**Background**

Many machines are greased through one line that feeds a set of metering valves. Owners who don't want a powered pump need a hand-lever grease pump with its own reservoir, a pressure gauge and a hose that plugs onto the machine's coupling nipple. The operator pulls once, watches the gauge and lets go. The valves reload only when the line pressure has fallen again.

**Goals**

- One pull displaces at least 11 cc of soft grease, NLGI 000 to 00.
- The valves need 30 bar to fire. Overpressure relief opens below 40 bar.
- After each pull the line falls below 1 bar by itself, but stays full at 0.5 bar or more.
- Hand force is at most 230 N.
- The reservoir holds 1 litre, with the level visible. A dry pump primes itself.
- Particles over 0.3 mm don't reach the valves.
- The lever lasts 10,000 pulls without being greased, at no more than one pull a minute.

**Constraints**

- Space on the machine: 400 mm high, 220 wide and 130 deep with the lever at rest, hose aside. When pulled, the handle stays within 360 mm of the machine's face.
- Dry mass with hose: at most 3.5 kg.
- The machine offers two M6 tapped holes, 87 mm apart, one above the other. Some customers mount the bare pump on four M6 holes, 72 x 30 mm, and pipe it with 6 mm tube and an M12x1 nut.
- The nipple lies up to 2 m away, to the left.
- Temperature: -10 to 80 °C, with dust and splashes.
- Volume: 2,000 a year. Factory cost aim: 110 euros, with tooling spread over five years.
- The maker assembles fluid equipment and has general machining, sheet-metal and press shops. Foundries, forges, moulders of plastic and rubber, spring makers, heat treaters, platers and fittings wholesalers supply the rest.

The designer's answer:

**What one pull has to do**

1. **Set 35 bar and 13 cc.** Relief at 35 bar sits midway between the 30 bar that the valves need and the 40 bar limit. I take 13 cc for the 11 cc asked, since some is lost while valves shift and air is squeezed. The work is 3.5 N/mm² x 13,000 mm³ = 45 J. At 230 N the hand must therefore travel at least 0.2 m.

2. **Stand the lever upright at rest.** A handle that lies forward at rest would need an arm of some 250 mm, and the depth is 130. An upright lever uses height, which is plentiful. The knob's centre is 282 mm from the pivot and swings 53 degrees, a path of 0.26 m. The heel's radius is 20.7 mm, so the ratio is 13.6.

3. **Choose a 30 mm bore.** With 707 mm² of area, a lift of 18.4 mm displaces 13.0 cc. The load is 707 x 3.5 = 2,470 N. A 40 mm bore would put 4,400 N through the pivot. A 25 mm bore needs a 26.5 mm lift and a heel of about 30 mm, in a base that is already full.

**Where the pump sits**

4. **Put the pumping unit inside the reservoir.** A 39 mm barrel beside the tank would widen the 188 mm assembly to 227, over the limit of 220. Inside, the valves spill straight back into the grease and need no return pipes. The unit takes about 0.2 of the tank's 1.3 litres.

5. **Lift the piston with a roller.** A plain heel with friction of 0.15 would push the stem sideways with 400 N. The roller only wanders, by up to 2.2 mm from the piston's axis. That tips the piston with 2,670 N x 2.2 mm, or about 250 N on each of two PTFE guide rings 23.5 mm apart. Roller and pivot run in dry PTFE-lined bushes, as the lever gets no grease.

**Letting the line down without a tap**

6. **Vent automatically.** A hand tap is cheaper, but if it is forgotten the metering valves never reload. Instead, a 12 mm brass shuttle rises 2.5 mm under pressure and shuts the vent against the plug above it. When the lever returns, the shuttle drops and the line empties past a ball on a 4 mm seat. Its spring presses with 0.9 N: 0.9 / 12.6 mm² = 0.7 bar. The relief ball has the same seat and 44 N, which gives 35 bar.

7. **Keep the dead room small.** The spring pockets leave about 6.9 cc at full stroke, so air is squeezed (13 + 6.9) / 6.9 = 2.9 times. Against a line at 0.7 bar, with the valve springs, it needs 2.3. The chamber's outlet is at its top, where air gathers.

**Carrying 2.5 kN in a cheap body**

8. **Mould the base in PA6-GF30.** A cast aluminium base would be stiffer, but needs more machining and a finish. The cost aim favours a moulding that includes tray, ribs and lever cheeks, with only the pivot holes reamed. Steel sleeves take the preload of the wall and cylinder screws. Two steel bars under the tray spread the cylinder's pull along the cheeks.

9. **Mill the cylinder from 6061-T6 flat bar.** At 2,000 a year this avoids casting tools and porosity round the seats. The barrel's 4.5 mm wall sees 3.5 x 30 / 9 = 12 MPa.

10. **Make the lever of quenched 42CrMo4.** At 230 N, 267 mm above its socket, the 11.92 mm rod sees 61,400 / 166 = 370 MPa, too much for mild steel. The block that holds it is investment cast, since its forked heel and rounded outline would take much milling.

11. **Use a 6 mm aluminium bracket.** The pull twists it most at its end, by 230 N x 325 mm = 75 N m, or 52 MPa in shear without help from the machine's face. At 3 mm it would be 208 MPa, beyond the alloy's shear yield. Steel 4 mm thick would hold, but adds about 0.45 kg to an estimated 3.1 and breaks the mass limit.

**Gauge, hose and customers' pipes**

12. **Keep the M12x1 port on the pump.** A screwed-in adapter and tee carry the gauge above and the hose below, which takes less width than a row. Customers with 6 mm tube leave them off. A rubber-lined clip on the bracket takes the hose's pull.

**Making**

- Injection moulded: base; translucent PA6 reservoir; PA6-GF30 lid; PP filler cap and strainer.
- Milled: cylinder. Investment cast, then machined and quenched: lever block.
- Turned: C45 piston, 100Cr6 roller, 42CrMo4 rod and pivot pin, brass shuttle, plug, setting screws and outlet fittings. Stem tip, roller, rod and pin are hardened and ground.
- Laser cut: bracket, then bent and tapped; clamp bars.
- Coiled: four kinds of spring.
- Bought: gauge, tee, 2.8 m hose, coupler, clip, knob, 250 micron suction strainer, push-in fittings, tube, seals, guide rings, bushes, balls, sleeves and fasteners.

**Assembly**

1. Coin each seat with a blow on its ball. Build the valves into the cylinder, then add strainer, return spring, piston and circlip. Set the relief and release valves on the bench and lock them.
2. Press the sleeves into the base and set the reservoir in the tray. Lower the unit through the reservoir's floor, where an O-ring seals it, and screw both on from below.
3. Make up bulkhead, adapter and tee in a vise, so that the nylon wall isn't strained. Fit them and push in the riser tube.
4. Pin the lever block between the cheeks, then fit rod and knob.
5. Fit lid, filler strainer and cap, then the two adapters and the gauge.
6. Screw the pump to the bracket. Fit hose, clip and coupler, and test for leaks.

**Check against the brief**

- Displacement 11 cc: met, 13.0.
- Relief between 30 and 40 bar: met by setting, 35. The rise above that in a fast pull with cold grease is to be tested.
- Line between 0.5 and 1 bar: met by setting, 0.7. Venting time at -10 °C is to be tested.
- Hand force 230 N: the worst point is 20 degrees into the pull, (2,470 + 133) x 20.7 / 282 = 191 N. With friction I estimate 205; to be tested.
- Reservoir 1 litre: met, about 1.1 to the rim, with the level seen through the wall. Self-priming: met by calculation, to be tested.
- Particles 0.3 mm: met, 0.25 mesh.
- 10,000 dry pulls: to be tested.
- Space: met, 333 x 188 x 113 mm in 400 x 220 x 130; pulled, 327 from the machine's face, of 360.
- Mass 3.5 kg: estimated 3.1, to be weighed.
- Machine's holes, 72 x 30 pattern and M12x1: met, drawn to those sizes, with the holes 87 mm apart.
- Reach 2 m: met, with about 2.6 m of hose beyond the clip.
- -10 to 80 °C: to be tested, above all creep of the base. The riser tube's 85 bar rating falls with heat; its maker must confirm 35 bar at 80 °C.
- Dust and splashes: not shown. The cap's open 1.5 mm vent needs a shield, and the lid a gasket.
- 110 euros: not costed; quotes are needed, with tooling spread over 10,000 pumps. The moulded base, bar-milled cylinder and standard bought parts serve it.

Weak spots still open:

- The base is most stressed where tray meets wall plate, at an estimated 27 MPa with 35 bar. Its strength at 80 °C has to be worked out before release.
- A 230 N pull held against the end stop puts 230 x 282 / 17.3, or about 3.7 kN, on roller, piston and base; to be tested, once the base is worked out for it.
- The rod rests 3 mm from the lid and may tap it if the lever is let fly. A rubber buffer at the lever's stop isn't in the model yet.
- The gauge hangs from the reservoir's wall, so a hard knock reaches the nylon. The buyer must say what knock it has to survive.
- The relief screw's thread ends before its spring closes up, but it could still be set above 50 bar. Hence the lock nut and bench setting. The thread must end sooner, so that no setting passes 40.

design.py (build123d, millimetres) builds the pieces and their assembly, and ends with product, the parts list, where each made piece names the folder of its shop programs. Its other words: bodies: what moves as one, the first standing still; joins: how the copies of a body hold; joints: a tree, each at 0 in the pose drawn; holds_by: the pair that keeps a setting, or hand, or load; flexible: thin and springy; stops: copies that meet at the end of a range; followers: pushed along until they touch; springs: their two ends; order: each copy with the way it comes from, and how far; show: about six seconds of the product at work; stands: false if it is held, hung or bolted down; mounted: what a wall, door or bench holds; comes_out: pulls right out; in_place: wound, tied or threaded where it sits; yearly: how many are made in a year; spec: the ratings, loads, sizes and flows of such a product; fills: oil, gas, sand, potting or vacuum in a vessel, not drawn. Part 1 of 2:

FILE: design.py
"""Hand-lever soft-grease pump, 13 cc a stroke at 35 bar, with bracket, gauge, hose and coupler.

Sizes count from the base: x from its middle, y from its back, z from its lower edge.
"""
from collections import namedtuple
from math import cos, radians, sin, sqrt, tan

from build123d import *


UP, DOWN = (Align.CENTER, Align.CENTER, Align.MIN), (Align.CENTER, Align.CENTER, Align.MAX)
CUT = Mode.SUBTRACT
DRAFT = 0.5
LEAN = tan(radians(DRAFT))
POINT = tan(radians(31))  # length of a drill's point for each mm of its radius
HANG = 69

Thread = namedtuple("Thread", "d pitch core taper", defaults=[None])
M4, M5, M6, M10, M14X15 = Thread(4, 0.7, 3.3), Thread(5, 0.8, 4.2), Thread(6, 1, 5), Thread(10, 1.5, 8.5), Thread(14, 1.5, 12.5)
M8X1, M10X1, M12X1, M14X1 = (Thread(d, 1, d - 1) for d in (8, 10, 12, 14))
G18 = Thread(9.73, 0.907, 8.8)  # ISO 228 G1/8
R18 = G18._replace(taper="1:16")  # ISO 7 R1/8, which wedges in its port before its shoulder seats
TAP_ROOM = 2  # drilled beyond the thread of a port

# Base
BASE_W, BASE_D, BASE_H, BASE_R = 109, 80, 61, 2
TRAY_Z, FLOOR_Z, WEB = 46.5, 51, 3  # underside and top of the tray's floor; ribs
PAD_W, PAD_D, PAD_WALL = 84, 14.5, 3.5
MOUNT_D, MOUNTS = 6.5, [(x, z) for z in (6, 36) for x in (-36, 36)]
MOUNT_SLEEVE, FOOT_SLEEVE, SLEEVE_GRIP = 8.5, 7.5, 0.1  # steel sleeves, pressed in, keep the screws' preload off the nylon
GUSSET = [(-PAD_WALL, 0), (-PAD_WALL, 3), (-PAD_D, 5), (-19.5, 7.5), (-55.5, 37), (-59.5, TRAY_Z)]
CHEEK_W, CHEEK_GAP, CHEEK_Y, CHEEK_Z, CHEEK_KNEE, CHEEK_WEB = 42, 15.6, -76.5, 19.5, -48.5, -58
WINDOW_Y, WINDOW_L, BRIDGE_Y = -47, 20, -33  # the tray's window for stem and heel; a bridge behind it ties the cheeks together
COVE, TIGHT_COVE = WEB / 2, WEB / 4  # inside corners; tight where the lever block or the pivot's boss leaves no room
PIVOT_Y, PIVOT_Z, PIVOT_D, PIVOT_BOSS = -64.5, 33, 8, 15

# Reservoir, lid, cap and filler strainer
TANK_W, TANK_D, TANK_R, TANK_Y, TANK_TOP, WALL = 110, 80, 3, -40, 225, 2.5
SUMP_W, SUMP_D, SUMP_R, SHOULDER_Z = 102, 71, 4, BASE_H + 0.3  # the part inside the tray
TANK_SCREWS = [(x, TANK_Y + y) for x in (-46.5, 46.5) for y in (-31, 31)]
SPRUE_Y, TROUGH_W, TROUGH_DEPTH = -13, 8, 1.5  # a trough in the tray thins its joint with the wall plate, and clears the reservoir's sprue mark
COLLAR_H, COLLAR_T, COLLAR_PLAY, COLLAR_LEAD = 10, 3, 0.1, 2.5  # stands on the reservoir's floor, round the cylinder's foot
LID_H, LIP_H, LIP_T, LIP_PLAY = 5, 6, 1.5, 0.2
BARB, BARB_L = 0.7, 16  # the lid snaps into the front and back walls
CATCH_Z, CATCH_H, CATCH_DEPTH, CATCH_D = TANK_TOP - 5, 3, 0.9, 25  # a slot for each barb, left by a disc cutter
NECK, NECK_Y, NECK_H = Thread(35, 2, 33), -50, 6.5  # the threaded neck under the cap
NECK_COVE, CAP_LEAD = WALL / 2, 0.8  # round the neck's root, and the chamfer in the cap's mouth that clears it
CAP_D, CAP_H, CAP_FLUTES = 40, 9.5, 24
SIEVE_D, SIEVE_FOOT, SIEVE_H, SIEVE_WALL, SIEVE_RIM, SIEVE_BARS, SIEVE_BAR, SIEVE_GAP = 29, 24, 30, 1.2, 3, 10, 2, 5
OUTLET_Y, OUTLET_Z, OUTLET_HOLE = -20, 198, 14.1
OUTLET_WALL, OUTLET_SEAT, OUTLET_SUNK = 4, 30, 1.5  # the wall is thicker here, and a pocket in it holds the outlet's hexagon
OUTLET_LEAD, OUTLET_LEAD_ANGLE, OUTLET_LEAD_R = 1.2, 20, 0.2  # ISO 3601-2 lead-in, whose mouth is wider than the O-ring

# Lever; the block's sizes count from the pivot
SWING = 53
BLOCK_W, BLOCK_TOP, BLOCK_BOTTOM, BLOCK_FRONT = 15, TRAY_Z - PIVOT_Z, -9.5, -34
HEEL_Y, HEEL_Z, HEEL_R = 19.5, -7, 6
ROLLER_D, ROLLER_W, ROLLER_EDGE, ROLLER_PIN_D, FORK_GAP = 14, 8, 0.3, 6, 8.6  # a roller in the forked heel lifts the piston without dragging it aside
ROLLER_PIN_SEAT = ROLLER_PIN_D - 0.02  # a press fit
PIVOT_BUSH_D, PIVOT_BUSH_L, ROLLER_BUSH_D = 10, 12, 8  # ISO 3547 wrapped bushes, which run dry
ROD_D, ROD_Y, ROD_L = 12, -89, 251
ROD_PLAY, ROD_FOOT, ROD_TAP, ROD_TIP = 0.08, 19.5, 10, 16  # the rod's ends
ROD_SCREW_HOLE, ROD_SCREW_HEAD = 4.5, 9  # ISO 10642 M4
KNOB_D, KNOB_H = 35, 33.5
PIN_D, PIN_L, PIN_HEX, PIN_HEAD = PIVOT_D - 0.04, 45.5, 10, 3
CLIP_AT, CLIP_GROOVE, CLIP_T = CHEEK_W + 0.2, 6, 0.7  # DIN 6799 size 6
STROKE = round(HEEL_Y * sin(radians(SWING)) + HEEL_Z * (cos(radians(SWING)) - 1), 1)

# Pumping unit; x and y count from the piston's axis
AXIS_Y = PIVOT_Y + HEEL_Y
BORE, PISTON_D, PISTON_L, PISTON_FLOOR, STEM_D, STEM_L = 30, 29.6, 32, 3.5, 12, 21.5
PISTON_Z = PIVOT_Z + HEEL_Z + ROLLER_D / 2
RING_BORE, RING_CORD, GROOVE_D, GROOVE_W, GROOVES = 25.07, 2.62, 25.6, 3.6, (33.5, 41.5)  # ISO 3601 size 120
GUIDE_D, GUIDE_W, GUIDE_L, GUIDES = 26.9, 4.2, 4, (26, 49.5)  # grooves for two ISO 10766 guide rings, which keep the steel off the bore
POCKET_D, POCKET_Z = 16.5, 108.5  # a slim spring leaves 6.9 cc of dead room: a dry pump squeezes its air 2.9 times, and needs 1.6 to prime
ROOF_Z = PISTON_Z + STEM_L + PISTON_L + STROKE
MOUTH_D, MOUTH_L, CIRCLIP_Z, CIRCLIP_D, CIRCLIP_W = 32, 3.5, 52.5, 33.7, 1.3  # DIN 472 32 x 1.2 keeps the piston in until the lever is fitted
LEAD_IN = (MOUTH_D - BORE) / 2 / tan(radians(30))
FOOT_W, FOOT_D, FOOT_R, FOOT_TOP = 70, 44, 12, 66  # the foot passes through the reservoir's floor and stands on the tray
FOOT_CORD, GLAND_Z, GLAND_W, GLAND_DEPTH = 3.53, 52.5, 4.7, 2.55  # ISO 3601 size 229 seals round it, so that no stroke eases its squeeze
BARREL_D, BARREL_TOP, WAIST_R = 39, 111, 10.5
BODY_LEFT, BODY_RIGHT, BODY_D, BODY_R, BODY_TOP = -FOOT_W / 2, 29, 20, 2, 147
BAR_X, BAR_W, BAR_L, BAR_T, BAR_R, BAR_HOLE, BAR_HOLES = 27.5, 10, 36, 3, 2, 5.5, (-12, 12)  # a bar under the tray spreads the screws' pull along each cheek
BODY_SCREWS, BODY_TAP = [(x, y) for x in (-BAR_X, BAR_X) for y in BAR_HOLES], 10

# Valves: suction ball, shuttle and plug in one upright bore, safety and release balls from the right
STACK_X, BALL_D, SEAT_D, BALL_LIFT = -25, 7, 4, 1.5
INTAKE_Z, INTAKE_SPOT, INTAKE_TAP, INTAKE_L, GALLERY_D, GALLERY_L, SUCTION_Z = 75, 17, 8, 13, 5.5, 70, 103
STRAINER_D, STRAINER_L, STRAINER_STUD = 16, 21, 6
LINK_D, LINK_X, LINK_Z, CROSS_L = 4.5, -3.5, 115, 51  # the link leaves the chamber at its top, where air gathers
SEAT_X, RELEASE_Z, PORT_TAP = 1, 133, 12  # the thread ends before a setting screw can close its spring up
SPILL_AT, SPILL_D = 8, 4  # safety and release balls spill into the reservoir so far from their seats
SHUTTLE_BORE, SHUTTLE_D, SHUTTLE_L, SHUTTLE_FLOOR, SHUTTLE_Z, SHUTTLE_LIFT = 12, 11.96, 12, 4.5, 118.5, 2.5
BALL_ROOM, RECESS_D, RECESS_L = M10X1.core, 5.8, 1
PLUG_TAP, PLUG_THREAD, PLUG_NOSE, PLUG_HEX, PLUG_HEAD, COPPER_T = 10.5, 10.5, 11.5, 19, 8, 1.5
BYPASS_L, BYPASS_W, BYPASS_DEPTH = 8.4, 3, 9  # a slot in the plug lets grease round the lifted ball and its spring
SETTING_L, SETTING_WAY, KEY, KEY_L, KEY_PILOT = 15, 3.5, 5, 4, 5.1  # a hexagon key of 5 turns it
PLUG_Z = BODY_TOP + COPPER_T
PLUG_L = PLUG_Z - (SHUTTLE_Z + SHUTTLE_L + SHUTTLE_LIFT)
TUBE_D, TUBE_BORE, TUBE_BEND, TUBE_SLANT, TUBE_REACH = 6, 3, 25, 25, 44  # the riser lies in a slack loop
PUSH_D, PUSH_H, PUSH_HEX, PUSH_STUD, PUSH_GRIP, PUSH_PORT, ELBOW_H = 10, 20, 11, 6, 16, 8, 12


def nest(hole):
    """From the rim of a seat or spring to the middle of the ball that lies in it."""
    return sqrt(BALL_D**2 - hole**2) / 2


# Springs
Spring = namedtuple("Spring", "wire outer coils free fitted")
RETURN_SPRING = Spring(2, 16, 11, 68, POCKET_Z - PISTON_Z - STEM_L - PISTON_FLOOR)  # 95 N at rest
SAFETY_SPRING = Spring(1.2, 8, 6, 17, 13)  # its screw sets it to 44 N on the seat: 35 bar
RELEASE_SPRING = Spring(0.45, 5.5, 12, 16.3, 13)  # 0.9 N on the seat: 0.7 bar
CHECK_SPRING = Spring(0.35, 5.2, 16, 16.2, 13)  # suction opens at 0.1 bar; delivery, with the shuttle up, at 0.4


def perch(spring, seat=SEAT_D):
    """From a valve's seat, over its ball, to the near end of its spring."""
    return nest(seat) + nest(spring.outer - 2 * spring.wire)


DELIVERY_Z = SHUTTLE_Z + SHUTTLE_FLOOR
PLUG_POCKET = DELIVERY_Z + perch(CHECK_SPRING) + CHECK_SPRING.fitted - (PLUG_Z - PLUG_L)
SHUTTLE_RECESS = SUCTION_Z + perch(CHECK_SPRING, GALLERY_D) + CHECK_SPRING.fitted - SHUTTLE_Z
FUNNEL_L = (BALL_ROOM - RECESS_D) / 2

# Outlet fittings: male thread and its length, body across and long, female thread and its depth, passage
Fitting = namedtuple("Fitting", "male stud across length female depth way")
BULKHEAD, BULKHEAD_HEX, BULKHEAD_COLLAR, BULKHEAD_EDGE = Fitting(M14X15, 14, 15, 13, M12X1, 8.5, 4), 17, 6, 0.2
OUTLET_ADAPTER = Fitting(M12X1, 8.5, 15, 13, G18, 8.5, 4)
GAUGE_ADAPTER, GAUGE_HEX, GAUGE_FLATS = Fitting(G18, 7, 15.5, 19.5, G18, 9, 4), 14, 4
HOSE_ADAPTER = Fitting(G18, 7, 16.5, 15, G18, 9, KEY_PILOT)
STAND_OFF = 1.3  # taper thread that stays outside its port
SEAL_BORE, SEAL_CORD, BACKING_T = 11.5, 1.5, 2.5  # an O-ring in the bulkhead's relief seals in the wall's hole; a washer backs the wall
SEAL_STEP = 0.6  # a step under the hexagon keeps that O-ring beyond the lead-in
TEE_D, TEE_RUN, TEE_BRANCH, TEE_STUD = 13, 11, 13.5, 6.5
GAUGE_D, GAUGE_C, GAUGE_BACK, GAUGE_FRONT, DIAL_SUNK, GAUGE_ARC = 41, 25, 9, 14, 4, 270
DIAL_T, DIAL_SCREW_H, DIAL_SCREWS = 0.5, 0.8, [(-3.5, -10), (3.5, -10)]

# Bracket, clip, hose and coupler
BRACKET_T, BRACKET_LEFT, BRACKET_RIGHT, BRACKET_Z, BRACKET_H, BRACKET_LEG = 6, -133, 54, -1.5, 120, 60
BRACKET_R = 9  # inside of the bend
P_CLIP_X, P_CLIP_Z, P_CLIP_W, P_CLIP_T, P_CLIP_LEGS, P_CLIP_LINER, P_CLIP_REACH = -101, 18, 15, 0.8, 1.7, 2, 17
BRACKET_TAPS = [*MOUNTS, (P_CLIP_X + P_CLIP_REACH, P_CLIP_Z), (P_CLIP_X + P_CLIP_REACH, 99)]
BRACKET_HOLE, BRACKET_HOLES = 7, [(-65, 15), (-65, 102)]
HOSE_D, HOSE_BORE, HOSE_PINCH = 13, 6.4, 0.5  # the clip is a size under the hose, and takes its pull off the outlet
HOSE_Y = HOSE_PINCH - (HOSE_D / 2 + P_CLIP_LINER + P_CLIP_T)
END_STUD, END_IN, END_HEX, END_L, FERRULE_D, FERRULE_L, HOSE_IN = 10, 7, 7, 42.5, 18, 33.5, 28
HOSE_COIL = [(-97, -9, -18), (-77, -8, -47), (-32, -7, -62), (30, -7, -57), (96, -7, -40), (158, -7, -12), (203, -7, 32),
             (219, -10, 91), (200, -22, 156), (151, -44, 199), (97, -71, 206), (53, -94, 180), (33, -109, 130), (39, -111, 74),
             (62, -99, 27), (101, -79, -11), (158, -50, -35), (214, -30, -19), (237, -23, 33), (233, -32, 98), (190, -59, 163),
             (135, -76, 195), (85, -91, 173), (61, -106, 106), (68, -109, 42), (99, -96, -6), (153, -69, -30), (204, -49, -12),
             (228, -37, 42), (216, -32, 106), (187, -41, 166), (143, -56, 189), (98, -72, 190), (57, -89, 165), (38, -97, 117),
             (42, -94, 61), (74, -76, 4), (120, -61, -39), (169, -54, -50), (219, -46, -28), (250, -34, 32), (250, -27, 92)]
HOSE_TAIL, HOSE_TAIL_LEAN = (230, -28, 142), 26
COUPLER_D, COUPLER_L, COUPLER_HEX, BUTTON_W, BUTTON_L, BUTTON_PUSH, BUTTON_TURN = 25, 50, 22, 13, 17, 2, -35

# Where the units stand
MOUNT_SEATS = [Location((x, -PAD_D, z), (90, 0, 0)) for x, z in MOUNTS]
UNIT = Pos(0, AXIS_Y, 0)
STACK = UNIT * Pos(STACK_X, 0, 0)
SAFETY, RELEASE = (UNIT * Location((SEAT_X, 0, z), (0, 90, 0)) for z in (LINK_Z, RELEASE_Z))
VALVE_MOUTHS = [Location((BODY_RIGHT, 0, z), (0, 90, 0)) for z in (RELEASE_Z, LINK_Z)]
INTAKE = Location((STACK_X, BODY_D / 2, INTAKE_Z), (-90, 0, 0))
ELBOW = STACK * Location((0, 0, PLUG_Z + PLUG_HEAD), (0, 0, -TUBE_SLANT))
LEVER, HEEL = Pos(0, PIVOT_Y, PIVOT_Z), Location((0, HEEL_Y, HEEL_Z), (0, 90, 0))
ROD_SCREW = Location((0, ROD_Y - PIVOT_Y, BLOCK_BOTTOM), (180, 0, 0))
SUCTION, DELIVERY = (STACK * Pos(0, 0, z) for z in (SUCTION_Z, DELIVERY_Z))
PIN = Location((-CHEEK_W / 2, PIVOT_Y, PIVOT_Z), (0, 90, 0))
FILLER = Pos(0, NECK_Y, TANK_TOP + LID_H + NECK_H)
SIDE_X = -TANK_W / 2 + (TANK_TOP - OUTLET_Z) * LEAN
OUTLET = Location((SIDE_X + OUTLET_SUNK, OUTLET_Y, OUTLET_Z), (0, -90, 30))
TEE = Pos(OUTLET.position.X - BULKHEAD.length - COPPER_T - OUTLET_ADAPTER.length - TEE_BRANCH, OUTLET_Y, OUTLET_Z)
GAUGE = TEE * Pos(0, 0, TEE_RUN + GAUGE_ADAPTER.length + STAND_OFF)
DIAL = GAUGE * Location((0, DIAL_SUNK - GAUGE_FRONT, GAUGE_C), (90, 0, 0))
NEAR_END = TEE * Rot(180, 0, 0) * Pos(0, 0, TEE_RUN + HOSE_ADAPTER.length + END_STUD - END_IN)
FAR_END = Location(HOSE_TAIL, (0, 180 - HOSE_TAIL_LEAN, 0)) * Pos(0, 0, -END_L)
COUPLER = FAR_END * Rot(0, 180, 0) * Location((0, 0, END_STUD - END_IN), (0, 0, BUTTON_TURN))
P_CLIP = Location((P_CLIP_X, 0, P_CLIP_Z), (90, 0, 0))


def turned(outline):
    """A solid of revolution about z, from (radius, z) points."""
    with BuildPart() as solid:
        with BuildSketch(Plane.XZ):
            Polygon(*outline, align=None)
        revolve(axis=Axis.Z)
    return solid.part


def hex_outline(flats, low, high):
    """What the lathe leaves of a hexagon: its corners, chamfered at 30 degrees."""
    land, corner = flats / 2 - 0.2, flats / 2 / cos(radians(30)) + 0.1
    rise = (corner - land) * tan(radians(30))
    return [(land, low), (corner, low + rise), (corner, high - rise), (land, high)]


def hexagon(flats, low, high):
    with BuildPart() as solid:
        with BuildSketch(Plane.XY.offset(low)):
            RegularPolygon(flats / 2, 6, major_radius=False)
        extrude(amount=high - low)
        add(turned([(0, low), *hex_outline(flats, low, high), (0, high)]), mode=Mode.INTERSECT)
    return solid.part


def relief(thread):
    """Radius and width of the groove in which a thread runs out."""
    return thread.d / 2 - 0.75 * thread.pitch, max(1.5, 1.6 * thread.pitch)


def stud(thread, length):
    """A male thread that hangs from z = 0, with its chamfer and relief."""
    r, (root, width) = thread.d / 2, relief(thread)
    return turned([(0, -length), (root, -length), (r, r - root - length), (r, -width), (root, -width), (root, 0), (0, 0)])


def drilled(d, depth):
    """A hole down from z = 0 that ends in the drill's point."""
    return turned([(0, 0), (d / 2, 0), (d / 2, -depth), (0, -depth - POINT * d / 2)])


def port(thread, depth):
    return drilled(thread.core, depth + TAP_ROOM) + Solid.make_cylinder(thread.d / 2, depth, Plane.XY.offset(-depth))


def drafted(width, depth, radius, at, height, angle=DRAFT, edge=0):
    """A moulded block or pocket that narrows away from the middle of its first face; edge rounds its far end."""
    with BuildPart() as block:
        with BuildSketch(Plane(at)):
            RectangleRounded(width, depth, radius) if radius else Rectangle(width, depth)
        extrude(amount=height)
        draft(block.faces().filter_by(Plane.XY, reverse=True), Plane(at, z_dir=(0, 0, height)), angle)
        if edge:
            fillet(block.edges().group_by(Axis.Z)[-1 if height > 0 else 0], edge)
    return block.part


def slab(outline, width):
    """A side view, (y, z), drawn out to both sides."""
    with BuildPart() as solid:
        with BuildSketch(Plane.YZ):
            Polygon(*outline, align=None)
        extrude(amount=width / 2, both=True)
    return solid.part


def ring(bore, outside, height):
    return turned([(bore / 2, 0), (outside / 2, 0), (outside / 2, height), (bore / 2, height)])


def coved(pockets, mouth, radius=COVE):
    """Pockets that open toward mouth, with their corners and floors rounded."""
    with BuildPart() as cores:
        add(pockets)
        fillet([edge for level in cores.edges().group_by(Axis((0, 0, 0), mouth))[:-1] for edge in level], radius)
    return cores.part


def cheek_cores(front, back, z, height):
    """A pocket in each cheek, which opens out from its floor at z."""
    x, width = (CHEEK_W + CHEEK_GAP) / 4, (CHEEK_W - CHEEK_GAP) / 2 - 2 * PAD_WALL
    return [drafted(width, back - front, 0, (side * x, (front + back) / 2, z), height, -DRAFT) for side in (-1, 1)]


def boss_cores(back, side):
    """The pockets above or below the pivot, which leave a tube round it."""
    tube = PIN * Rot(0, 0, 90) * Solid.make_cylinder(PIVOT_BOSS / 2, CHEEK_W)
    return coved([core - tube for core in cheek_cores(CHEEK_Y + WEB, back, PIVOT_Z + side * WEB / 2, side * CHEEK_Z)], (0, 0, side), TIGHT_COVE)


def cheek_gap(front, back, radius):
    """A stretch of the room between the cheeks."""
    return coved(drafted(CHEEK_GAP, back - front, 0, (0, (front + back) / 2, TRAY_Z), -BASE_H, -DRAFT), (0, 0, -1), radius)


def bay():
    """The room under the tray that leaves gussets, wall plate and cheeks standing. Its coves stop short of the screws' heads."""
    with BuildPart() as room:
        add(drafted(BASE_W - 2 * WEB, 2 * BASE_D, 0, (0, -PAD_WALL - BASE_D, TRAY_Z), -TRAY_Z, -DRAFT))
        add(drafted(PAD_W, 2 * PAD_D, 1, (0, 0, 0), TRAY_Z, -DRAFT), mode=CUT)
        add(drafted(CHEEK_W, -2 * CHEEK_Y, 0, (0, 0, TRAY_Z), -TRAY_Z), mode=CUT)
        heads = [room.part & Solid.make_cone(4.7, 4.5, WEB, Plane((x, y, TRAY_Z - WEB))) for x, y in TANK_SCREWS]
        corners = [(side * x, y, TRAY_Z / 2) for side in (-1, 1) for x, y in ((BASE_W / 2 - WEB, -PAD_WALL), (PAD_W / 2, -PAD_WALL), (CHEEK_W / 2, -PAD_D))]
        fillet([*room.edges().group_by(Axis.Z)[-1], *[room.edges().sort_by_distance(corner)[0] for corner in corners]], COVE)
        add(heads)
    return room.part


def pad_cores():
    """The mounting holes, and pockets between the ribs and bosses in the back of the wall plate"""
    with BuildPart() as cores:
        with BuildSketch(Plane.XZ):
            with Locations((0, (TRAY_Z + PAD_WALL) / 2)):
                Rectangle(PAD_W - 2 * PAD_WALL, TRAY_Z - PAD_WALL)
            with Locations([(side * x / 2, 0) for side in (-1, 1) for x in (CHEEK_GAP + WEB, CHEEK_W - WEB)]):
                Rectangle(WALL, 2 * BASE_H, mode=CUT)
            with Locations([(x * 7 / 6, z) for x, z in MOUNTS]):
                SlotOverall(27, 15, mode=CUT)
        add(coved(extrude(amount=PAD_D - PAD_WALL, taper=1, mode=Mode.PRIVATE), (0, 1, 0), WALL / 2))
        with Locations(MOUNT_SEATS):
            Cylinder((MOUNT_SLEEVE - SLEEVE_GRIP) / 2, PAD_D, align=DOWN)
    return cores.part


def base_moulding():
    pad_face, nose = -PAD_D - TRAY_Z * LEAN, CHEEK_Y - 2 * COVE
    with BuildPart() as base:
        add(drafted(BASE_W, 2 * BASE_D, BASE_R, (0, 0, BASE_H), -BASE_H))
        add(slab([(0, 0), *GUSSET, (-2 * BASE_D, TRAY_Z), (-2 * BASE_D, BASE_H), (0, BASE_H)], 2 * BASE_W), mode=Mode.INTERSECT)
        add(slab([(0, 0), (-PAD_D, 0), (CHEEK_KNEE, CHEEK_Z), (nose, CHEEK_Z), (nose, TRAY_Z), (0, TRAY_Z)], PAD_W + 4 * COVE))  # wall plate, ribs and cheeks
        add(bay(), mode=CUT)
        add(cheek_gap(-2 * BASE_D, BRIDGE_Y - WEB / 2, TIGHT_COVE), mode=CUT)
        add(cheek_gap(BRIDGE_Y + WEB / 2, pad_face, COVE), mode=CUT)
        add(drafted(CHEEK_GAP + 2 * (TRAY_Z - CHEEK_Z) * LEAN, 3 * WEB, 0, (0, BRIDGE_Y, CHEEK_Z), -CHEEK_Z, -DRAFT), mode=CUT)  # under the bridge
        add(coved(cheek_cores(CHEEK_WEB + WEB / 2, pad_face, TRAY_Z, -BASE_H), (0, 0, -1)), mode=CUT)
        add(boss_cores(CHEEK_KNEE, -1), mode=CUT)
        add(pad_cores(), mode=CUT)
        add(drafted(2 * WALL, WALL, 0, (-CHEEK_W / 2, PIVOT_Y - (PIN_HEX + 0.3 + WALL) / 2, TRAY_Z), PIVOT_Z - 6 - TRAY_Z))  # keeps the pin's head from turning
        add(drafted(SUMP_W + 1, SUMP_D + 1, BASE_R, (0, TANK_Y, BASE_H), FLOOR_Z - BASE_H, edge=COVE), mode=CUT)  # tray; its front wall backs the lever's stop
        add(boss_cores(CHEEK_WEB - WEB / 2, 1), mode=CUT)
        add(drafted(CHEEK_GAP, WINDOW_L, 2, (0, WINDOW_Y, TRAY_Z), PIVOT_BOSS, -1), mode=CUT)  # window for stem and heel
        add(drafted(CHEEK_GAP, WINDOW_L, 0, (0, WINDOW_Y, TRAY_Z), -COVE, -DRAFT), mode=CUT)  # the coves end at it
        with Locations(MOUNT_SEATS):
            Cylinder(MOUNT_D, 1, align=UP, mode=CUT)  # spot face
        with Locations([(x, AXIS_Y + y, TRAY_Z) for x, y in BODY_SCREWS]):
            Cylinder((FOOT_SLEEVE - SLEEVE_GRIP) / 2, FLOOR_Z - TRAY_Z, align=UP, mode=CUT)
        with Locations([(x, y, TRAY_Z) for x, y in TANK_SCREWS]):
            Cylinder(5 / 2, FLOOR_Z - TRAY_Z, align=UP, mode=CUT)
        add(drafted(PAD_W, TROUGH_W, 3, (0, SPRUE_Y, FLOOR_Z), -TROUGH_DEPTH, 40, COVE), mode=CUT)
    return base.part


def make_base():
    with BuildPart() as base:
        add(base_moulding())
        with Locations(PIN):
            Cylinder(PIVOT_D / 2, CHEEK_W, align=UP, mode=CUT)
    return base.part


def barbs():
    """A ridge on each long side of the lid's lip: a flat lead-in below, a steep catch above that lets go when the lid is prised."""
    wall, inside = TANK_D / 2 - WALL, 0.5
    section = [(wall - inside, -1.8), (wall + BARB, -2.5), (wall - 0.4, -5.6), (wall - inside, -5.6)]
    return [slab([(TANK_Y + side * y, z) for y, z in section], BARB_L) for side in (-1, 1)]


def round_foot(gap, z, height, angle):
    """A moulded block or pocket that starts at z, so far outside the cylinder's foot."""
    return drafted(FOOT_W + 2 * gap, FOOT_D + 2 * gap, FOOT_R + gap, (0, AXIS_Y, z), height, angle)


def tank_room():
    """The inside of the reservoir, less the bosses that take its screws, the collar and the thick strip of wall that carries the outlet."""
    face, front, low = SIDE_X + OUTLET_WALL, OUTLET_Y - OUTLET_SEAT / 2, OUTLET_Z - OUTLET_SEAT / 2
    with BuildPart() as room:
        add(drafted(TANK_W - 2 * WALL, TANK_D - 2 * WALL, TANK_R - 1.2, (0, TANK_Y, TANK_TOP), SHOULDER_Z + WALL - TANK_TOP))
        with BuildSketch(Plane.XY.offset(low)) as strip:
            Polygon((SIDE_X, 0), (SIDE_X, front - 5 * OUTLET_WALL), (face, front), (face, 0), align=None)
        extrude(amount=OUTLET_SEAT, mode=CUT)  # the washer's seat has no draft
        extrude(strip.sketch, low - FLOOR_Z, dir=(LEAN, -LEAN, -1), mode=CUT)
        add(drafted(SUMP_W - 2 * WALL, SUMP_D - 2 * WALL, 1.5, (0, TANK_Y, SHOULDER_Z + WALL), FLOOR_Z - SHOULDER_Z, edge=1))
        add(round_foot(COLLAR_T, FLOOR_Z, COLLAR_H, 1), mode=CUT)
        with Locations([(x, y, FLOOR_Z) for x, y in TANK_SCREWS]):
            Cone(4.6, 4.4, 15.5, align=UP, mode=CUT)
    return room.part


def outlet_core(length):
    """The outlet's hole with its lead-in, and the pocket for its hexagon, drawn out to a length."""
    r, depth = OUTLET_HOLE / 2, OUTLET_WALL - OUTLET_SUNK
    lead = [(r, -OUTLET_LEAD), (r + OUTLET_LEAD * tan(radians(OUTLET_LEAD_ANGLE)), 0)]
    with BuildPart() as core:
        with BuildSketch():
            RegularPolygon(BULKHEAD_HEX / 2 + 0.1, 6, major_radius=False)
        extrude(amount=length)
        with BuildSketch(Plane.XZ) as hole:
            Polygon((0, length), (0, -depth), (r, -depth), *lead, (BULKHEAD_HEX / 2, 0), (BULKHEAD_HEX / 2, length), align=None)
            fillet([hole.vertices().sort_by_distance(corner)[0] for corner in lead], OUTLET_LEAD_R)
        revolve(axis=Axis.Z)
    return OUTLET * core.part


def reservoir_moulding():
    with BuildPart() as tank:
        add(drafted(TANK_W, TANK_D, TANK_R, (0, TANK_Y, TANK_TOP), SHOULDER_Z - TANK_TOP))
        add(drafted(SUMP_W, SUMP_D, SUMP_R, (0, TANK_Y, SHOULDER_Z), FLOOR_Z - SHOULDER_Z, edge=1.5))
        add(tank_room(), mode=CUT)
        with Locations([(x, y, FLOOR_Z) for x, y in TANK_SCREWS]):
            Cone(3.5 / 2, 3.2 / 2, 13, align=UP, mode=CUT)
        add(round_foot(COLLAR_PLAY, FLOOR_Z, COLLAR_H, -DRAFT), mode=CUT)
        add(round_foot(COLLAR_PLAY, FLOOR_Z + COLLAR_H - COLLAR_LEAD, COLLAR_LEAD, -25), mode=CUT)  # lead-in for the O-ring
        add(outlet_core(OUTLET_WALL), mode=CUT)
    return tank.part


def make_reservoir():
    with BuildPart() as tank:
        add(reservoir_moulding())
        with BuildSketch(Plane.XY.offset(CATCH_Z)), Locations((0, TANK_Y)):
            RectangleRounded(BARB_L + CATCH_D, TANK_D - 2 * (WALL - CATCH_DEPTH), CATCH_D / 2)
        extrude(amount=CATCH_H, mode=CUT)
    return tank.part


def make_lid():
    under, neck_bore, lip = LID_H - WALL, NECK.d / 2 - WALL, 2 * (WALL + LIP_PLAY)
    with BuildPart() as lid:
        add(drafted(TANK_W, TANK_D, TANK_R, (0, TANK_Y, 0), LID_H, 1))
        fillet(lid.edges().group_by(Axis.Z)[-1], 1)
        add(drafted(TANK_W - lip, TANK_D - lip, TANK_R, (0, TANK_Y, 0), -LIP_H))
        add(barbs())
        add(drafted(TANK_W - lip - 2 * LIP_T, TANK_D - lip - 2 * LIP_T, TANK_R - LIP_T, (0, TANK_Y, -LIP_H), LIP_H + under, edge=1), mode=CUT)
        with Locations((0, NECK_Y, under)):
            Cylinder(NECK.d / 2, WALL + NECK_H, align=UP)
            Cone(neck_bore, neck_bore - 0.2, WALL + NECK_H, align=UP, mode=CUT)
        for z, radius in ((LID_H, NECK_COVE), (under, NECK_COVE + WALL)):
            fillet(lid.edges().filter_by_position(Axis.Z, z - 0.1, z + 0.1).sort_by_distance((0, NECK_Y, z))[0], radius)
    return lid.part


def make_filler_cap():
    with BuildPart() as cap:
        with BuildSketch(Plane.XY.offset(WALL - CAP_H)):
            Circle(CAP_D / 2)
        extrude(amount=CAP_H, taper=2)
        fillet(cap.edges().group_by(Axis.Z)[-1], 1.5)
        with Locations((0, 0, WALL)), PolarLocations(CAP_D / 2 + 0.4, CAP_FLUTES, 7.5):
            Cone(0.9, 1.3, CAP_H - 1.5, align=DOWN, mode=CUT)
        Cylinder(NECK.d / 2, CAP_H, align=DOWN, mode=CUT)
        fillet(cap.edges().filter_by_position(Axis.Z, 0, 0), 0.6)
        chamfer(cap.faces().sort_by(Axis.Z)[0].inner_wires().edges(), CAP_LEAD)
        Cylinder(0.75, WALL, align=UP, mode=CUT)  # vent
    return cap.part


def sieve_room():
    t = SIEVE_WALL
    return turned([(0, t), (SIEVE_D / 2 - t, t), (SIEVE_FOOT / 2 - t, t - SIEVE_H), (0, t - SIEVE_H)])


def make_filler_strainer():
    r, foot = SIEVE_D / 2, SIEVE_FOOT / 2
    with BuildPart() as basket:  # open all round, it passes grease and stops what falls in
        add(turned([(0, -SIEVE_H), (foot, -SIEVE_H), (r, 0), (r + 1.5, 0), (r + 1.5, SIEVE_WALL), (0, SIEVE_WALL)]))
        add(sieve_room(), mode=CUT)
        with BuildSketch(Plane.XY.offset(-SIEVE_RIM)):
            Circle(SIEVE_D)
            with PolarLocations(r, SIEVE_BARS):
                Rectangle(SIEVE_D + 1, SIEVE_BAR, mode=CUT)
            Circle(SIEVE_GAP / 2 + 2 * SIEVE_BAR, mode=CUT)
            Circle(SIEVE_GAP / 2)
        extrude(amount=SIEVE_RIM - SIEVE_H, taper=-DRAFT, mode=CUT)
    return basket.part


def make_bracket():
    with BuildPart() as bracket:
        with BuildSketch(Plane.XY.offset(BRACKET_Z)) as section:
            inner = BRACKET_LEFT + BRACKET_T
            Polygon((BRACKET_RIGHT, 0), (BRACKET_RIGHT, BRACKET_T), (BRACKET_LEFT, BRACKET_T), (BRACKET_LEFT, -BRACKET_LEG), (inner, -BRACKET_LEG), (inner, 0), align=None)
            fillet(section.vertices().sort_by_distance((inner, 0))[0], BRACKET_R)
            fillet(section.vertices().sort_by_distance((BRACKET_LEFT, BRACKET_T))[0], BRACKET_R + BRACKET_T)
        extrude(amount=BRACKET_H)
        with BuildSketch(Plane.XZ):
            with Locations(BRACKET_TAPS):
                Circle(M6.d / 2)
            with Locations(BRACKET_HOLES):
                Circle(BRACKET_HOLE / 2)
        extrude(amount=-BRACKET_T, mode=CUT)
    return bracket.part


def fork_gap():
    return Pos(0, HEEL_Y - ROLLER_D / 2 - 0.7, HEEL_Z) * Box(FORK_GAP, 3 * ROLLER_D, ROLLER_D + 2, align=(Align.CENTER, Align.MIN, Align.CENTER), mode=Mode.PRIVATE)


def lever_casting():
    with BuildPart() as block:
        with BuildSketch(Plane.YZ) as side:
            corners = [(11, HEEL_Z + HEEL_R - 1), (9.5, 5.5), (-2, BLOCK_TOP), (BLOCK_FRONT, BLOCK_TOP), (BLOCK_FRONT + 2, BLOCK_BOTTOM), (-8, BLOCK_BOTTOM)]
            with BuildLine():
                heel = CenterArc((HEEL_Y, HEEL_Z), HEEL_R, -97, 194)
                Polyline(heel @ 1, *corners, heel @ 0)
            make_face()
            for corner, radius in zip(corners, (3, 5, 5, 1.5, 1.5, 20)):
                fillet(side.vertices().sort_by_distance(corner)[0], radius)
        extrude(amount=BLOCK_W / 2, both=True)
        fillet(block.edges().filter_by(Axis.X, reverse=True), 0.8)
        add(fork_gap(), mode=CUT)
    return block.part


def make_lever_block():
    with BuildPart() as block:
        add(lever_casting())
        Cylinder(PIVOT_BUSH_D / 2, BLOCK_W, rotation=(0, 90, 0), mode=CUT)
        with Locations(HEEL):
            Hole(ROLLER_PIN_SEAT / 2)
        with Locations((0, ROD_Y - PIVOT_Y, BLOCK_TOP)):  # the socket takes the rod's bending; a screw draws the rod onto its floor
            Cylinder(ROD_D / 2, ROD_FOOT, align=DOWN, mode=CUT)
        with Locations(ROD_SCREW):
            CounterSinkHole(ROD_SCREW_HOLE / 2, ROD_SCREW_HEAD / 2, counter_sink_angle=90)
    return block.part


def make_roller():
    with BuildPart() as roller:
        Cylinder(ROLLER_D / 2, ROLLER_W)
        Hole(ROLLER_BUSH_D / 2)
        chamfer(roller.edges().filter_by(GeomType.CIRCLE), ROLLER_EDGE)
    return roller.part


def make_lever_rod():
    with BuildPart() as rod:
        with Locations(Location((0, 0, -ROD_FOOT), (180, 0, 0))):
            Cylinder((ROD_D - ROD_PLAY) / 2, ROD_FOOT + ROD_L, align=DOWN)
            chamfer(rod.edges().group_by(Axis.Z)[0], 0.5)
            add(port(M4, ROD_TAP), mode=CUT)
        add(Location((0, 0, ROD_L), (180, 0, 0)) * stud(M10, ROD_TIP))
    return rod.part


def make_pivot_pin():
    with BuildPart() as pin:
        Cylinder(PIN_D / 2, PIN_L, align=UP)
        chamfer(pin.edges().group_by(Axis.Z)[-1], 0.6)
        add(hexagon(PIN_HEX, -PIN_HEAD, 0))
        add(Pos(0, 0, CLIP_AT) * ring(CLIP_GROOVE, PIN_HEX, CLIP_T + 0.05), mode=CUT)
    return pin.part


def foot_outline(inset=0):
    with BuildSketch() as foot:
        RectangleRounded(FOOT_W - 2 * inset, FOOT_D - 2 * inset, FOOT_R - inset)
    return foot.sketch


def body_outline(barrel):
    """The slab that holds the valves, with or without the barrel round the piston."""
    with BuildSketch() as body:
        with Locations(((BODY_LEFT + BODY_RIGHT) / 2, 0)):
            RectangleRounded(BODY_RIGHT - BODY_LEFT, BODY_D, BODY_R)
        if barrel:
            Circle(BARREL_D / 2)
            fillet(body.vertices().sort_by_distance((0, 0))[:4], WAIST_R)
    return body.sketch


def room_depth(seat_d, seat):
    """How deep a ball's room is drilled, so that the drill's cone meets the reamed seat at its depth."""
    return seat - POINT * (BALL_ROOM - seat_d) / 2


def make_cylinder():
    with BuildPart() as body:
        for outline, low, high in ((foot_outline(), FLOOR_Z, FOOT_TOP), (body_outline(True), FOOT_TOP, BARREL_TOP), (body_outline(False), BARREL_TOP, BODY_TOP)):
            extrude(Pos(0, 0, low) * outline, high - low)
        extrude(Pos(0, 0, GLAND_Z) * (foot_outline() - foot_outline(GLAND_DEPTH)), GLAND_W, mode=CUT)
        with Locations((0, 0, FLOOR_Z)):
            for d, depth in ((MOUTH_D, MOUTH_L), (BORE, ROOF_Z - FLOOR_Z), (POCKET_D, POCKET_Z - FLOOR_Z)):
                Cylinder(d / 2, depth, align=UP, mode=CUT)
        with Locations((0, 0, FLOOR_Z + MOUTH_L)):
            Cone(MOUTH_D / 2, BORE / 2, LEAD_IN, align=UP, mode=CUT)
        with Locations((0, 0, CIRCLIP_Z)):
            Cylinder(CIRCLIP_D / 2, CIRCLIP_W, align=UP, mode=CUT)
        with Locations([Location((x, y, FLOOR_Z), (180, 0, 0)) for x, y in BODY_SCREWS]):
            add(port(M5, BODY_TAP), mode=CUT)
        add(Location((LINK_X, 0, POCKET_Z), (180, 0, 0)) * drilled(LINK_D, LINK_Z - POCKET_Z), mode=CUT)
        with Locations((STACK_X, 0, BODY_TOP)):
            for d, depth in ((M14X1.d, PLUG_TAP), (M14X1.core, PLUG_TAP + TAP_ROOM), (SHUTTLE_BORE, BODY_TOP - SHUTTLE_Z)):
                Cylinder(d / 2, depth, align=DOWN, mode=CUT)
            add([drilled(BALL_ROOM, room_depth(GALLERY_D, BODY_TOP - SUCTION_Z)), drilled(GALLERY_D, GALLERY_L)], mode=CUT)
        with Locations(INTAKE):
            Cylinder(INTAKE_SPOT / 2, BARREL_D, align=UP, mode=CUT)
            Cylinder(M10X1.d / 2, INTAKE_TAP, align=DOWN, mode=CUT)
            Cylinder(M10X1.core / 2, INTAKE_L, align=DOWN, mode=CUT)
        with Locations(VALVE_MOUTHS):  # the safety seat's drilling runs on as the link, the release seat's as the vent port beside the shuttle
            Cylinder(M10X1.d / 2, PORT_TAP, align=DOWN, mode=CUT)
            add(drilled(BALL_ROOM, room_depth(SEAT_D, BODY_RIGHT - SEAT_X)), mode=CUT)
            Cylinder(SEAT_D / 2, CROSS_L, align=DOWN, mode=CUT)
        with Locations([Location((SEAT_X + SPILL_AT, BODY_D / 2, z), (-90, 0, 0)) for z in (LINK_Z, RELEASE_Z)]):
            add(drilled(SPILL_D, BODY_D / 2), mode=CUT)
    return body.part


def make_clamp_bar():
    with BuildPart() as bar:
        with BuildSketch():
            RectangleRounded(BAR_W, BAR_L, BAR_R)
            with Locations([(0, y) for y in BAR_HOLES]):
                Circle(BAR_HOLE / 2, mode=CUT)
        extrude(amount=BAR_T)
    return bar.part


def make_piston():
    with BuildPart() as piston:
        Cylinder(STEM_D / 2, STEM_L, align=UP)
        with Locations((0, 0, STEM_L)):
            Cylinder(PISTON_D / 2, PISTON_L, align=UP)
        rims = piston.edges().filter_by(GeomType.CIRCLE)
        chamfer([*rims.group_by(SortBy.RADIUS)[-1], rims.sort_by(Axis.Z)[0]], 0.5)
        fillet(piston.edges().filter_by(GeomType.CIRCLE).filter_by_position(Axis.Z, STEM_L, STEM_L).sort_by(SortBy.RADIUS)[0], 1)
        for root, width, middles in ((GROOVE_D, GROOVE_W, GROOVES), (GUIDE_D, GUIDE_W, GUIDES)):
            with Locations([(0, 0, z - width / 2) for z in middles]):
                add(ring(root, BORE, width), mode=CUT)
        with Locations((0, 0, STEM_L + PISTON_FLOOR)):
            Cylinder(POCKET_D / 2, PISTON_L, align=UP, mode=CUT)
    return piston.part


def make_shuttle():
    with BuildPart() as shuttle:
        Cylinder(SHUTTLE_D / 2, SHUTTLE_L, align=UP)
        chamfer(shuttle.edges().filter_by(GeomType.CIRCLE), 0.3)
        Hole(SEAT_D / 2)
        Cylinder(RECESS_D / 2, SHUTTLE_RECESS, align=UP, mode=CUT)
        Cone(BALL_ROOM / 2, RECESS_D / 2, FUNNEL_L, align=UP, mode=CUT)  # leads the suction ball's spring into its recess
        with Locations((0, 0, SHUTTLE_FLOOR)):
            Cylinder(BALL_ROOM / 2, SHUTTLE_L, align=UP, mode=CUT)
    return shuttle.part


def make_valve_plug():
    with BuildPart() as plug:  # the shuttle's rim seals on its nose
        add(hexagon(PLUG_HEX, 0, PLUG_HEAD))
        add(stud(M14X1, PLUG_THREAD))
        Cylinder(PLUG_NOSE / 2, PLUG_L, align=DOWN)
        add(Pos(0, 0, PLUG_HEAD) * port(M8X1, PUSH_PORT), mode=CUT)
        with Locations((0, 0, -PLUG_L)):
            Cylinder(RECESS_D / 2, PLUG_POCKET, align=UP, mode=CUT)
        with BuildSketch(Plane.XY.offset(-PLUG_L)):
            SlotOverall(BYPASS_L, BYPASS_W)
        extrude(amount=BYPASS_DEPTH, mode=CUT)
        Hole(SETTING_WAY / 2)
    return plug.part


def make_setting_screw():
    with BuildPart() as screw:
        Cylinder(M10X1.d / 2, SETTING_L, align=UP)
        chamfer(screw.edges().filter_by(GeomType.CIRCLE), 0.75)
        Hole(SETTING_WAY / 2)
        Cylinder(RECESS_D / 2, RECESS_L, align=UP, mode=CUT)
        add(Pos(0, 0, SETTING_L) * drilled(KEY_PILOT, KEY_L + 1.5), mode=CUT)
        with BuildSketch(Plane.XY.offset(SETTING_L)):
            RegularPolygon(KEY / 2, 6, major_radius=False)
        extrude(amount=-KEY_L, mode=CUT)
    return screw.part


def make_spring(spring):
    return ring(spring.outer - 2 * spring.wire, spring.outer, spring.fitted)  # the room that its coils take


def fitting(size, body, step=0):
    """A body with a stud below, a port above and a passage between them; the stud starts step under z = 0."""
    with BuildPart() as piece:
        add(body)
        add(Pos(0, 0, -step) * stud(size.male, size.stud - step))
        add(Pos(0, 0, size.length) * port(size.female, size.depth), mode=CUT)
        Hole(size.way / 2)
    return piece.part


def barrel(size, edge=0.5):
    with BuildPart() as body:
        Cylinder(size.across / 2, size.length, align=UP)
        chamfer(body.edges().filter_by(GeomType.CIRCLE), edge)
    return body.part


def make_outlet_bulkhead():
    with BuildPart() as bulkhead:  # outlet port M12x1, for the nut of a 6 mm tube
        collar = hexagon(BULKHEAD_HEX, -BULKHEAD_COLLAR, BULKHEAD_COLLAR).split(Plane.XY)  # its corners stay full where they key into the wall
        step = Cylinder(BULKHEAD.male.d / 2, SEAL_STEP, align=DOWN, mode=Mode.PRIVATE)
        add(fitting(BULKHEAD, barrel(BULKHEAD, BULKHEAD_EDGE) + collar + step, SEAL_STEP))
        add(Location((0, 0, -BULKHEAD.stud), (180, 0, 0)) * port(M8X1, PUSH_PORT), mode=CUT)
    return bulkhead.part


def make_outlet_adapter():
    return fitting(OUTLET_ADAPTER, hexagon(OUTLET_ADAPTER.across, 0, OUTLET_ADAPTER.length))


def make_gauge_adapter():
    with BuildPart() as adapter:
        add(fitting(GAUGE_ADAPTER, barrel(GAUGE_ADAPTER)))
        with BuildSketch(Plane.XY.offset(GAUGE_ADAPTER.length)):
            Circle(GAUGE_ADAPTER.across)
            RegularPolygon(GAUGE_HEX / 2, 6, major_radius=False, mode=CUT)
        extrude(amount=-GAUGE_FLATS, mode=CUT)
    return adapter.part


def make_hose_adapter():
    with BuildPart() as adapter:
        add(fitting(HOSE_ADAPTER, barrel(HOSE_ADAPTER)))
        with BuildSketch():  # its passage takes the key that tightens it
            RegularPolygon(KEY / 2, 6, major_radius=False)
        extrude(amount=HOSE_ADAPTER.length, both=True, mode=CUT)
    return adapter.part


# Bought parts

def make_socket_screw(d, length, head, key):
    with BuildPart() as screw:
        Cylinder(head / 2, d, align=UP)
        Cylinder(d / 2, length, align=DOWN)
        chamfer(screw.edges().group_by(Axis.Z)[0] + screw.edges().group_by(Axis.Z)[-1], 0.5)
        with BuildSketch(Plane.XY.offset(d)):
            RegularPolygon(key / 2, 6, major_radius=False)
        extrude(amount=-0.55 * d, mode=CUT)
    return screw.part


def make_button_screw(d, length, key):
    with BuildPart() as screw:
        with BuildSketch(Plane.XZ):
            with BuildLine():
                dome = RadiusArc((d / 2, 0.55 * d), (0.95 * d, 0.4), d)
                Polyline(dome @ 1, (0.95 * d, 0), (d / 2, 0), (d / 2, -length), (0, -length), (0, 0.55 * d), dome @ 0)
            make_face()
        revolve(axis=Axis.Z)
        with BuildSketch(Plane.XY.offset(0.55 * d)):
            RegularPolygon(key / 2, 6, major_radius=False)
        extrude(amount=-0.4 * d, mode=CUT)
    return screw.part


def make_tapping_screw(d, length):
    r, head, high = d / 2, 0.95 * d, 0.75 * d
    with BuildPart() as screw:
        add(turned([(0, -length), (0.1 * d, -length), (r, 0.8 * d - length), (r, 0), (head, 0), (head, high), (0, high)]))
        fillet(screw.edges().filter_by(GeomType.CIRCLE).group_by(Axis.Z)[-1], r)
        with BuildSketch(Plane.XY.offset(high)):
            Rectangle(d, 0.2 * d)
            Rectangle(0.2 * d, d)
        extrude(amount=-r, mode=CUT)
    return screw.part


def make_nut(thread, flats, height):
    with BuildPart() as nut:
        add(hexagon(flats, 0, height))
        Hole(thread.d / 2)
    return nut.part


def make_e_clip():
    with BuildPart() as clip:
        add(ring(CLIP_GROOVE, 2 * CLIP_GROOVE, CLIP_T))
        with BuildSketch():
            Polygon((0, -2.3), (7, -3.5), (7, 3.5), (0, 2.3), align=None)
        extrude(amount=CLIP_T, mode=CUT)
    return clip.part


def make_countersunk_screw(d, length, head, key):
    with BuildPart() as screw:
        add(turned([(0, -length), (d / 2, -length), (d / 2, (d - head) / 2), (head / 2, 0), (0, 0)]))
        with BuildSketch():
            RegularPolygon(key / 2, 6, major_radius=False)
        extrude(amount=-0.4 * d, mode=CUT)
    return screw.part


def make_bush(bore, outside, length):
    with BuildPart() as bush:
        Cylinder(outside / 2, length, align=UP)
        chamfer(bush.edges().filter_by(GeomType.CIRCLE), 0.6, 0.6 * tan(radians(20)), reference=bush.faces().filter_by(GeomType.CYLINDER)[0])
        Hole(bore / 2)
        chamfer(bush.edges().filter_by(GeomType.CIRCLE).group_by(SortBy.RADIUS)[0], 0.2)
        with Locations((0, -outside / 2)):
            Box(0.18, outside, length, align=UP, mode=CUT)  # where the strip's ends meet
    return bush.part


def make_roller_pin():
    with BuildPart() as pin:  # the cheeks cover its ends
        Cylinder(ROLLER_PIN_D / 2, BLOCK_W)
        chamfer(pin.edges().filter_by(GeomType.CIRCLE), 0.3)
    return pin.part


def make_circlip():
    r, lugs = CIRCLIP_D / 2, [(x, 12.7) for x in (-5.8, 5.8)]
    with BuildPart() as clip:
        with BuildSketch():
            Circle(r)
            with Locations((0, 0.6)):
                Circle(r - 2.6, mode=CUT)
            Rectangle(9, r, align=(Align.CENTER, Align.MIN), mode=CUT)
            with Locations(lugs):
                Circle(2.5)
                Circle(1.25, mode=CUT)
        extrude(amount=CIRCLIP_W - 0.1)
    return clip.part


def make_foot_ring():
    path = foot_outline(GLAND_DEPTH - FOOT_CORD / 2).wire()
    with BuildPart() as seal:  # stretched into its groove
        with BuildSketch(Plane(path @ 0, z_dir=path % 0)):
            Circle(FOOT_CORD / 2)
        sweep(path=path)
    return seal.part


def make_knob():
    with BuildPart() as knob:
        with Locations((0, 0, KNOB_H - KNOB_D / 2)):
            Sphere(KNOB_D / 2)
        split(bisect_by=Plane.XY)
        Cylinder(M10.d / 2, ROD_TIP + 3, align=UP, mode=CUT)
    return knob.part


def make_suction_strainer():
    r, cage = STRAINER_D / 2, STRAINER_L - 3
    with BuildPart() as strainer:  # a thimble in the open grease behind the cylinder, with room to unscrew
        add(turned([(3.5, -STRAINER_STUD), (M10X1.d / 2, -STRAINER_STUD), (M10X1.d / 2, 0), (r, 0), (r, cage), (0, cage),
                    (0, cage - 1), (r - 1, cage - 1), (r - 1, 1.5), (3.5, 1.5)]))
        add(hexagon(13, cage, STRAINER_L))
        with Locations((0, 0, cage / 2)), PolarLocations(r, 6):
            Box(4, 6.5, cage - 4, mode=CUT)  # the windows under the mesh
    return strainer.part


def make_push_in_fitting(height, mouth):
    """Straight or angled: the tube goes in at mouth."""
    with BuildPart() as body:
        add(hexagon(PUSH_HEX, 0, 6))
        Cylinder(PUSH_HEX / 2 - 0.2, height, align=UP)
        Cylinder(M8X1.d / 2, PUSH_STUD, align=DOWN)
        with Locations(mouth):
            Cylinder(PUSH_D / 2, PUSH_H, align=DOWN)
            CounterBoreHole(2, TUBE_D / 2, PUSH_GRIP, PUSH_H)
        with Locations((0, 0, ELBOW_H + 2.5)):
            Cylinder(2.2, ELBOW_H + 2.5 + PUSH_STUD, align=DOWN, mode=CUT)
    return body.part

def make_riser():
    foot = (ELBOW * Pos(PUSH_H - PUSH_GRIP, 0, ELBOW_H)).position
    head = OUTLET.position + (BULKHEAD.stud + PUSH_H - PUSH_GRIP, 0, 0)
    way = ELBOW.x_axis.direction
    with BuildPart() as tube:
        with BuildLine():
            FilletPolyline(foot, foot + way * ((TUBE_REACH - foot.X) / way.X), (TUBE_REACH, head.Y, head.Z), head, radius=TUBE_BEND)
        with BuildSketch(Plane(foot, z_dir=way)):
            Circle(TUBE_D / 2)
            Circle(TUBE_BORE / 2, mode=CUT)
        sweep()
    return tube.part


def make_tee():
    with BuildPart() as tee:
        Cylinder(TEE_D / 2, 2 * TEE_RUN)
        with BuildSketch(Plane.XZ) as pad:  # spanner pad
            Rectangle(6, 13)
            Rectangle(7, 6, align=(Align.MIN, Align.CENTER))
            fillet(pad.vertices(), 1)
        extrude(amount=TEE_D / 2 + 0.3, both=True)
        with Locations(Rot(0, 90, 0)):
            Cylinder(TEE_D / 2 - 0.3, TEE_BRANCH - STAND_OFF, align=UP)
            Cylinder(G18.d / 2, TEE_BRANCH + TEE_STUD, align=UP)
            Cylinder(2, TEE_BRANCH + TEE_STUD, align=UP, mode=CUT)
        with Locations(Pos(0, 0, TEE_RUN), Location((0, 0, -TEE_RUN), (180, 0, 0))):
            CounterBoreHole(3.5, G18.d / 2, 8.5)
    return tee.part


def make_gauge_stem():
    with BuildPart() as stem:
        Box(11, 11, GAUGE_C / 2, align=UP)
        with Locations(Location((0, 0, GAUGE_C), (90, 0, 0))):
            Cylinder(GAUGE_D / 2 - 0.7, GAUGE_D, mode=CUT)
        Cylinder(G18.d / 2, 8, align=DOWN)
        Cylinder(1, 8, align=DOWN, mode=CUT)
    return stem.part


def make_gauge_case():
    r, back = GAUGE_D / 2, DIAL_SUNK - GAUGE_FRONT - GAUGE_BACK
    with BuildPart() as case:
        add(turned([(0, back), (r - 0.7, back), (r - 0.7, -2), (r, -2), (r, DIAL_SUNK), (r - 2.5, DIAL_SUNK), (r - 2.5, 0), (0, 0)]))
        rims = case.edges().filter_by(GeomType.CIRCLE).group_by(Axis.Z)
        fillet([rims[0][0], rims[-1].sort_by(SortBy.RADIUS)[-1]], 1.5)
    return case.part


def make_gauge_dial():
    with BuildPart() as dial:
        with BuildSketch():
            Circle(GAUGE_D / 2 - 2.6)
            for count, length, width in ((31, 1.4, 0.25), (7, 2.8, 0.5)):  # a tick each 2 bar, a long one each 10
                with PolarLocations(12.5 + length / 2, count, 90 - GAUGE_ARC / 2, GAUGE_ARC, endpoint=True):
                    Rectangle(length, width, mode=CUT)
        extrude(amount=DIAL_T)
        with Locations(Rot(0, 0, GAUGE_ARC / 2) * Pos(-1.1, 11.5)):  # the pointer rests by this pin
            Cylinder(0.6, 2, align=UP)
        with Locations([(x, y, DIAL_T + DIAL_SCREW_H) for x, y in DIAL_SCREWS]):  # two slotted screw heads
            Cylinder(1.4, DIAL_SCREW_H, align=DOWN)
            Box(0.4, 3, DIAL_SCREW_H, mode=CUT)
    return dial.part


def make_gauge_pointer():
    with BuildPart() as pointer:
        with BuildSketch(Plane.XY.offset(0.7)):
            Circle(2.3)
            Polygon((-0.15, 14.5), (-0.9, -4), (-2.5, -8), (2.5, -8), (0.9, -4), (0.15, 14.5), align=None)
        extrude(amount=0.5)
    return pointer.part


def make_hose_end():
    with BuildPart() as end:
        with Locations((0, 0, END_L)):
            Cylinder(FERRULE_D / 2, FERRULE_L, align=DOWN)
            chamfer(end.edges().filter_by(GeomType.CIRCLE), 0.6)
            with PolarLocations(FERRULE_D / 2, 8):
                Box(0.9, 8, FERRULE_L - 7, align=DOWN, mode=CUT)  # flats left by the crimping jaws
            Cylinder(HOSE_D / 2, HOSE_IN, align=DOWN, mode=CUT)
        add(hexagon(12, 0, END_HEX))
        Cylinder(G18.d / 2, 2 * END_STUD)
        Cylinder(HOSE_BORE / 2, END_L, align=UP)
        Hole(2)
    return end.part


def make_hose():
    near, far = ([(end * Pos(0, 0, z)).position for z in (END_L - HOSE_IN, END_L + 1)] for end in (NEAR_END, FAR_END))
    clip = [(P_CLIP_X, HOSE_Y, P_CLIP_Z + z) for z in (10, -10)]
    down = (0, 0, -1)
    with BuildPart() as hose:
        with BuildLine():
            Line(near)
            Spline(near[1], clip[0], tangents=(down, down), tangent_scalars=(1, 1))
            Line(clip)
            Spline(clip[1], *HOSE_COIL, far[1], tangents=(down, (far[0] - far[1]).normalized()), tangent_scalars=(1, 1))
            Line(far[1], far[0])
        with BuildSketch(Plane(near[0])):
            Circle(HOSE_D / 2)
            Circle(HOSE_BORE / 2, mode=CUT)
        sweep()
    return hose.part
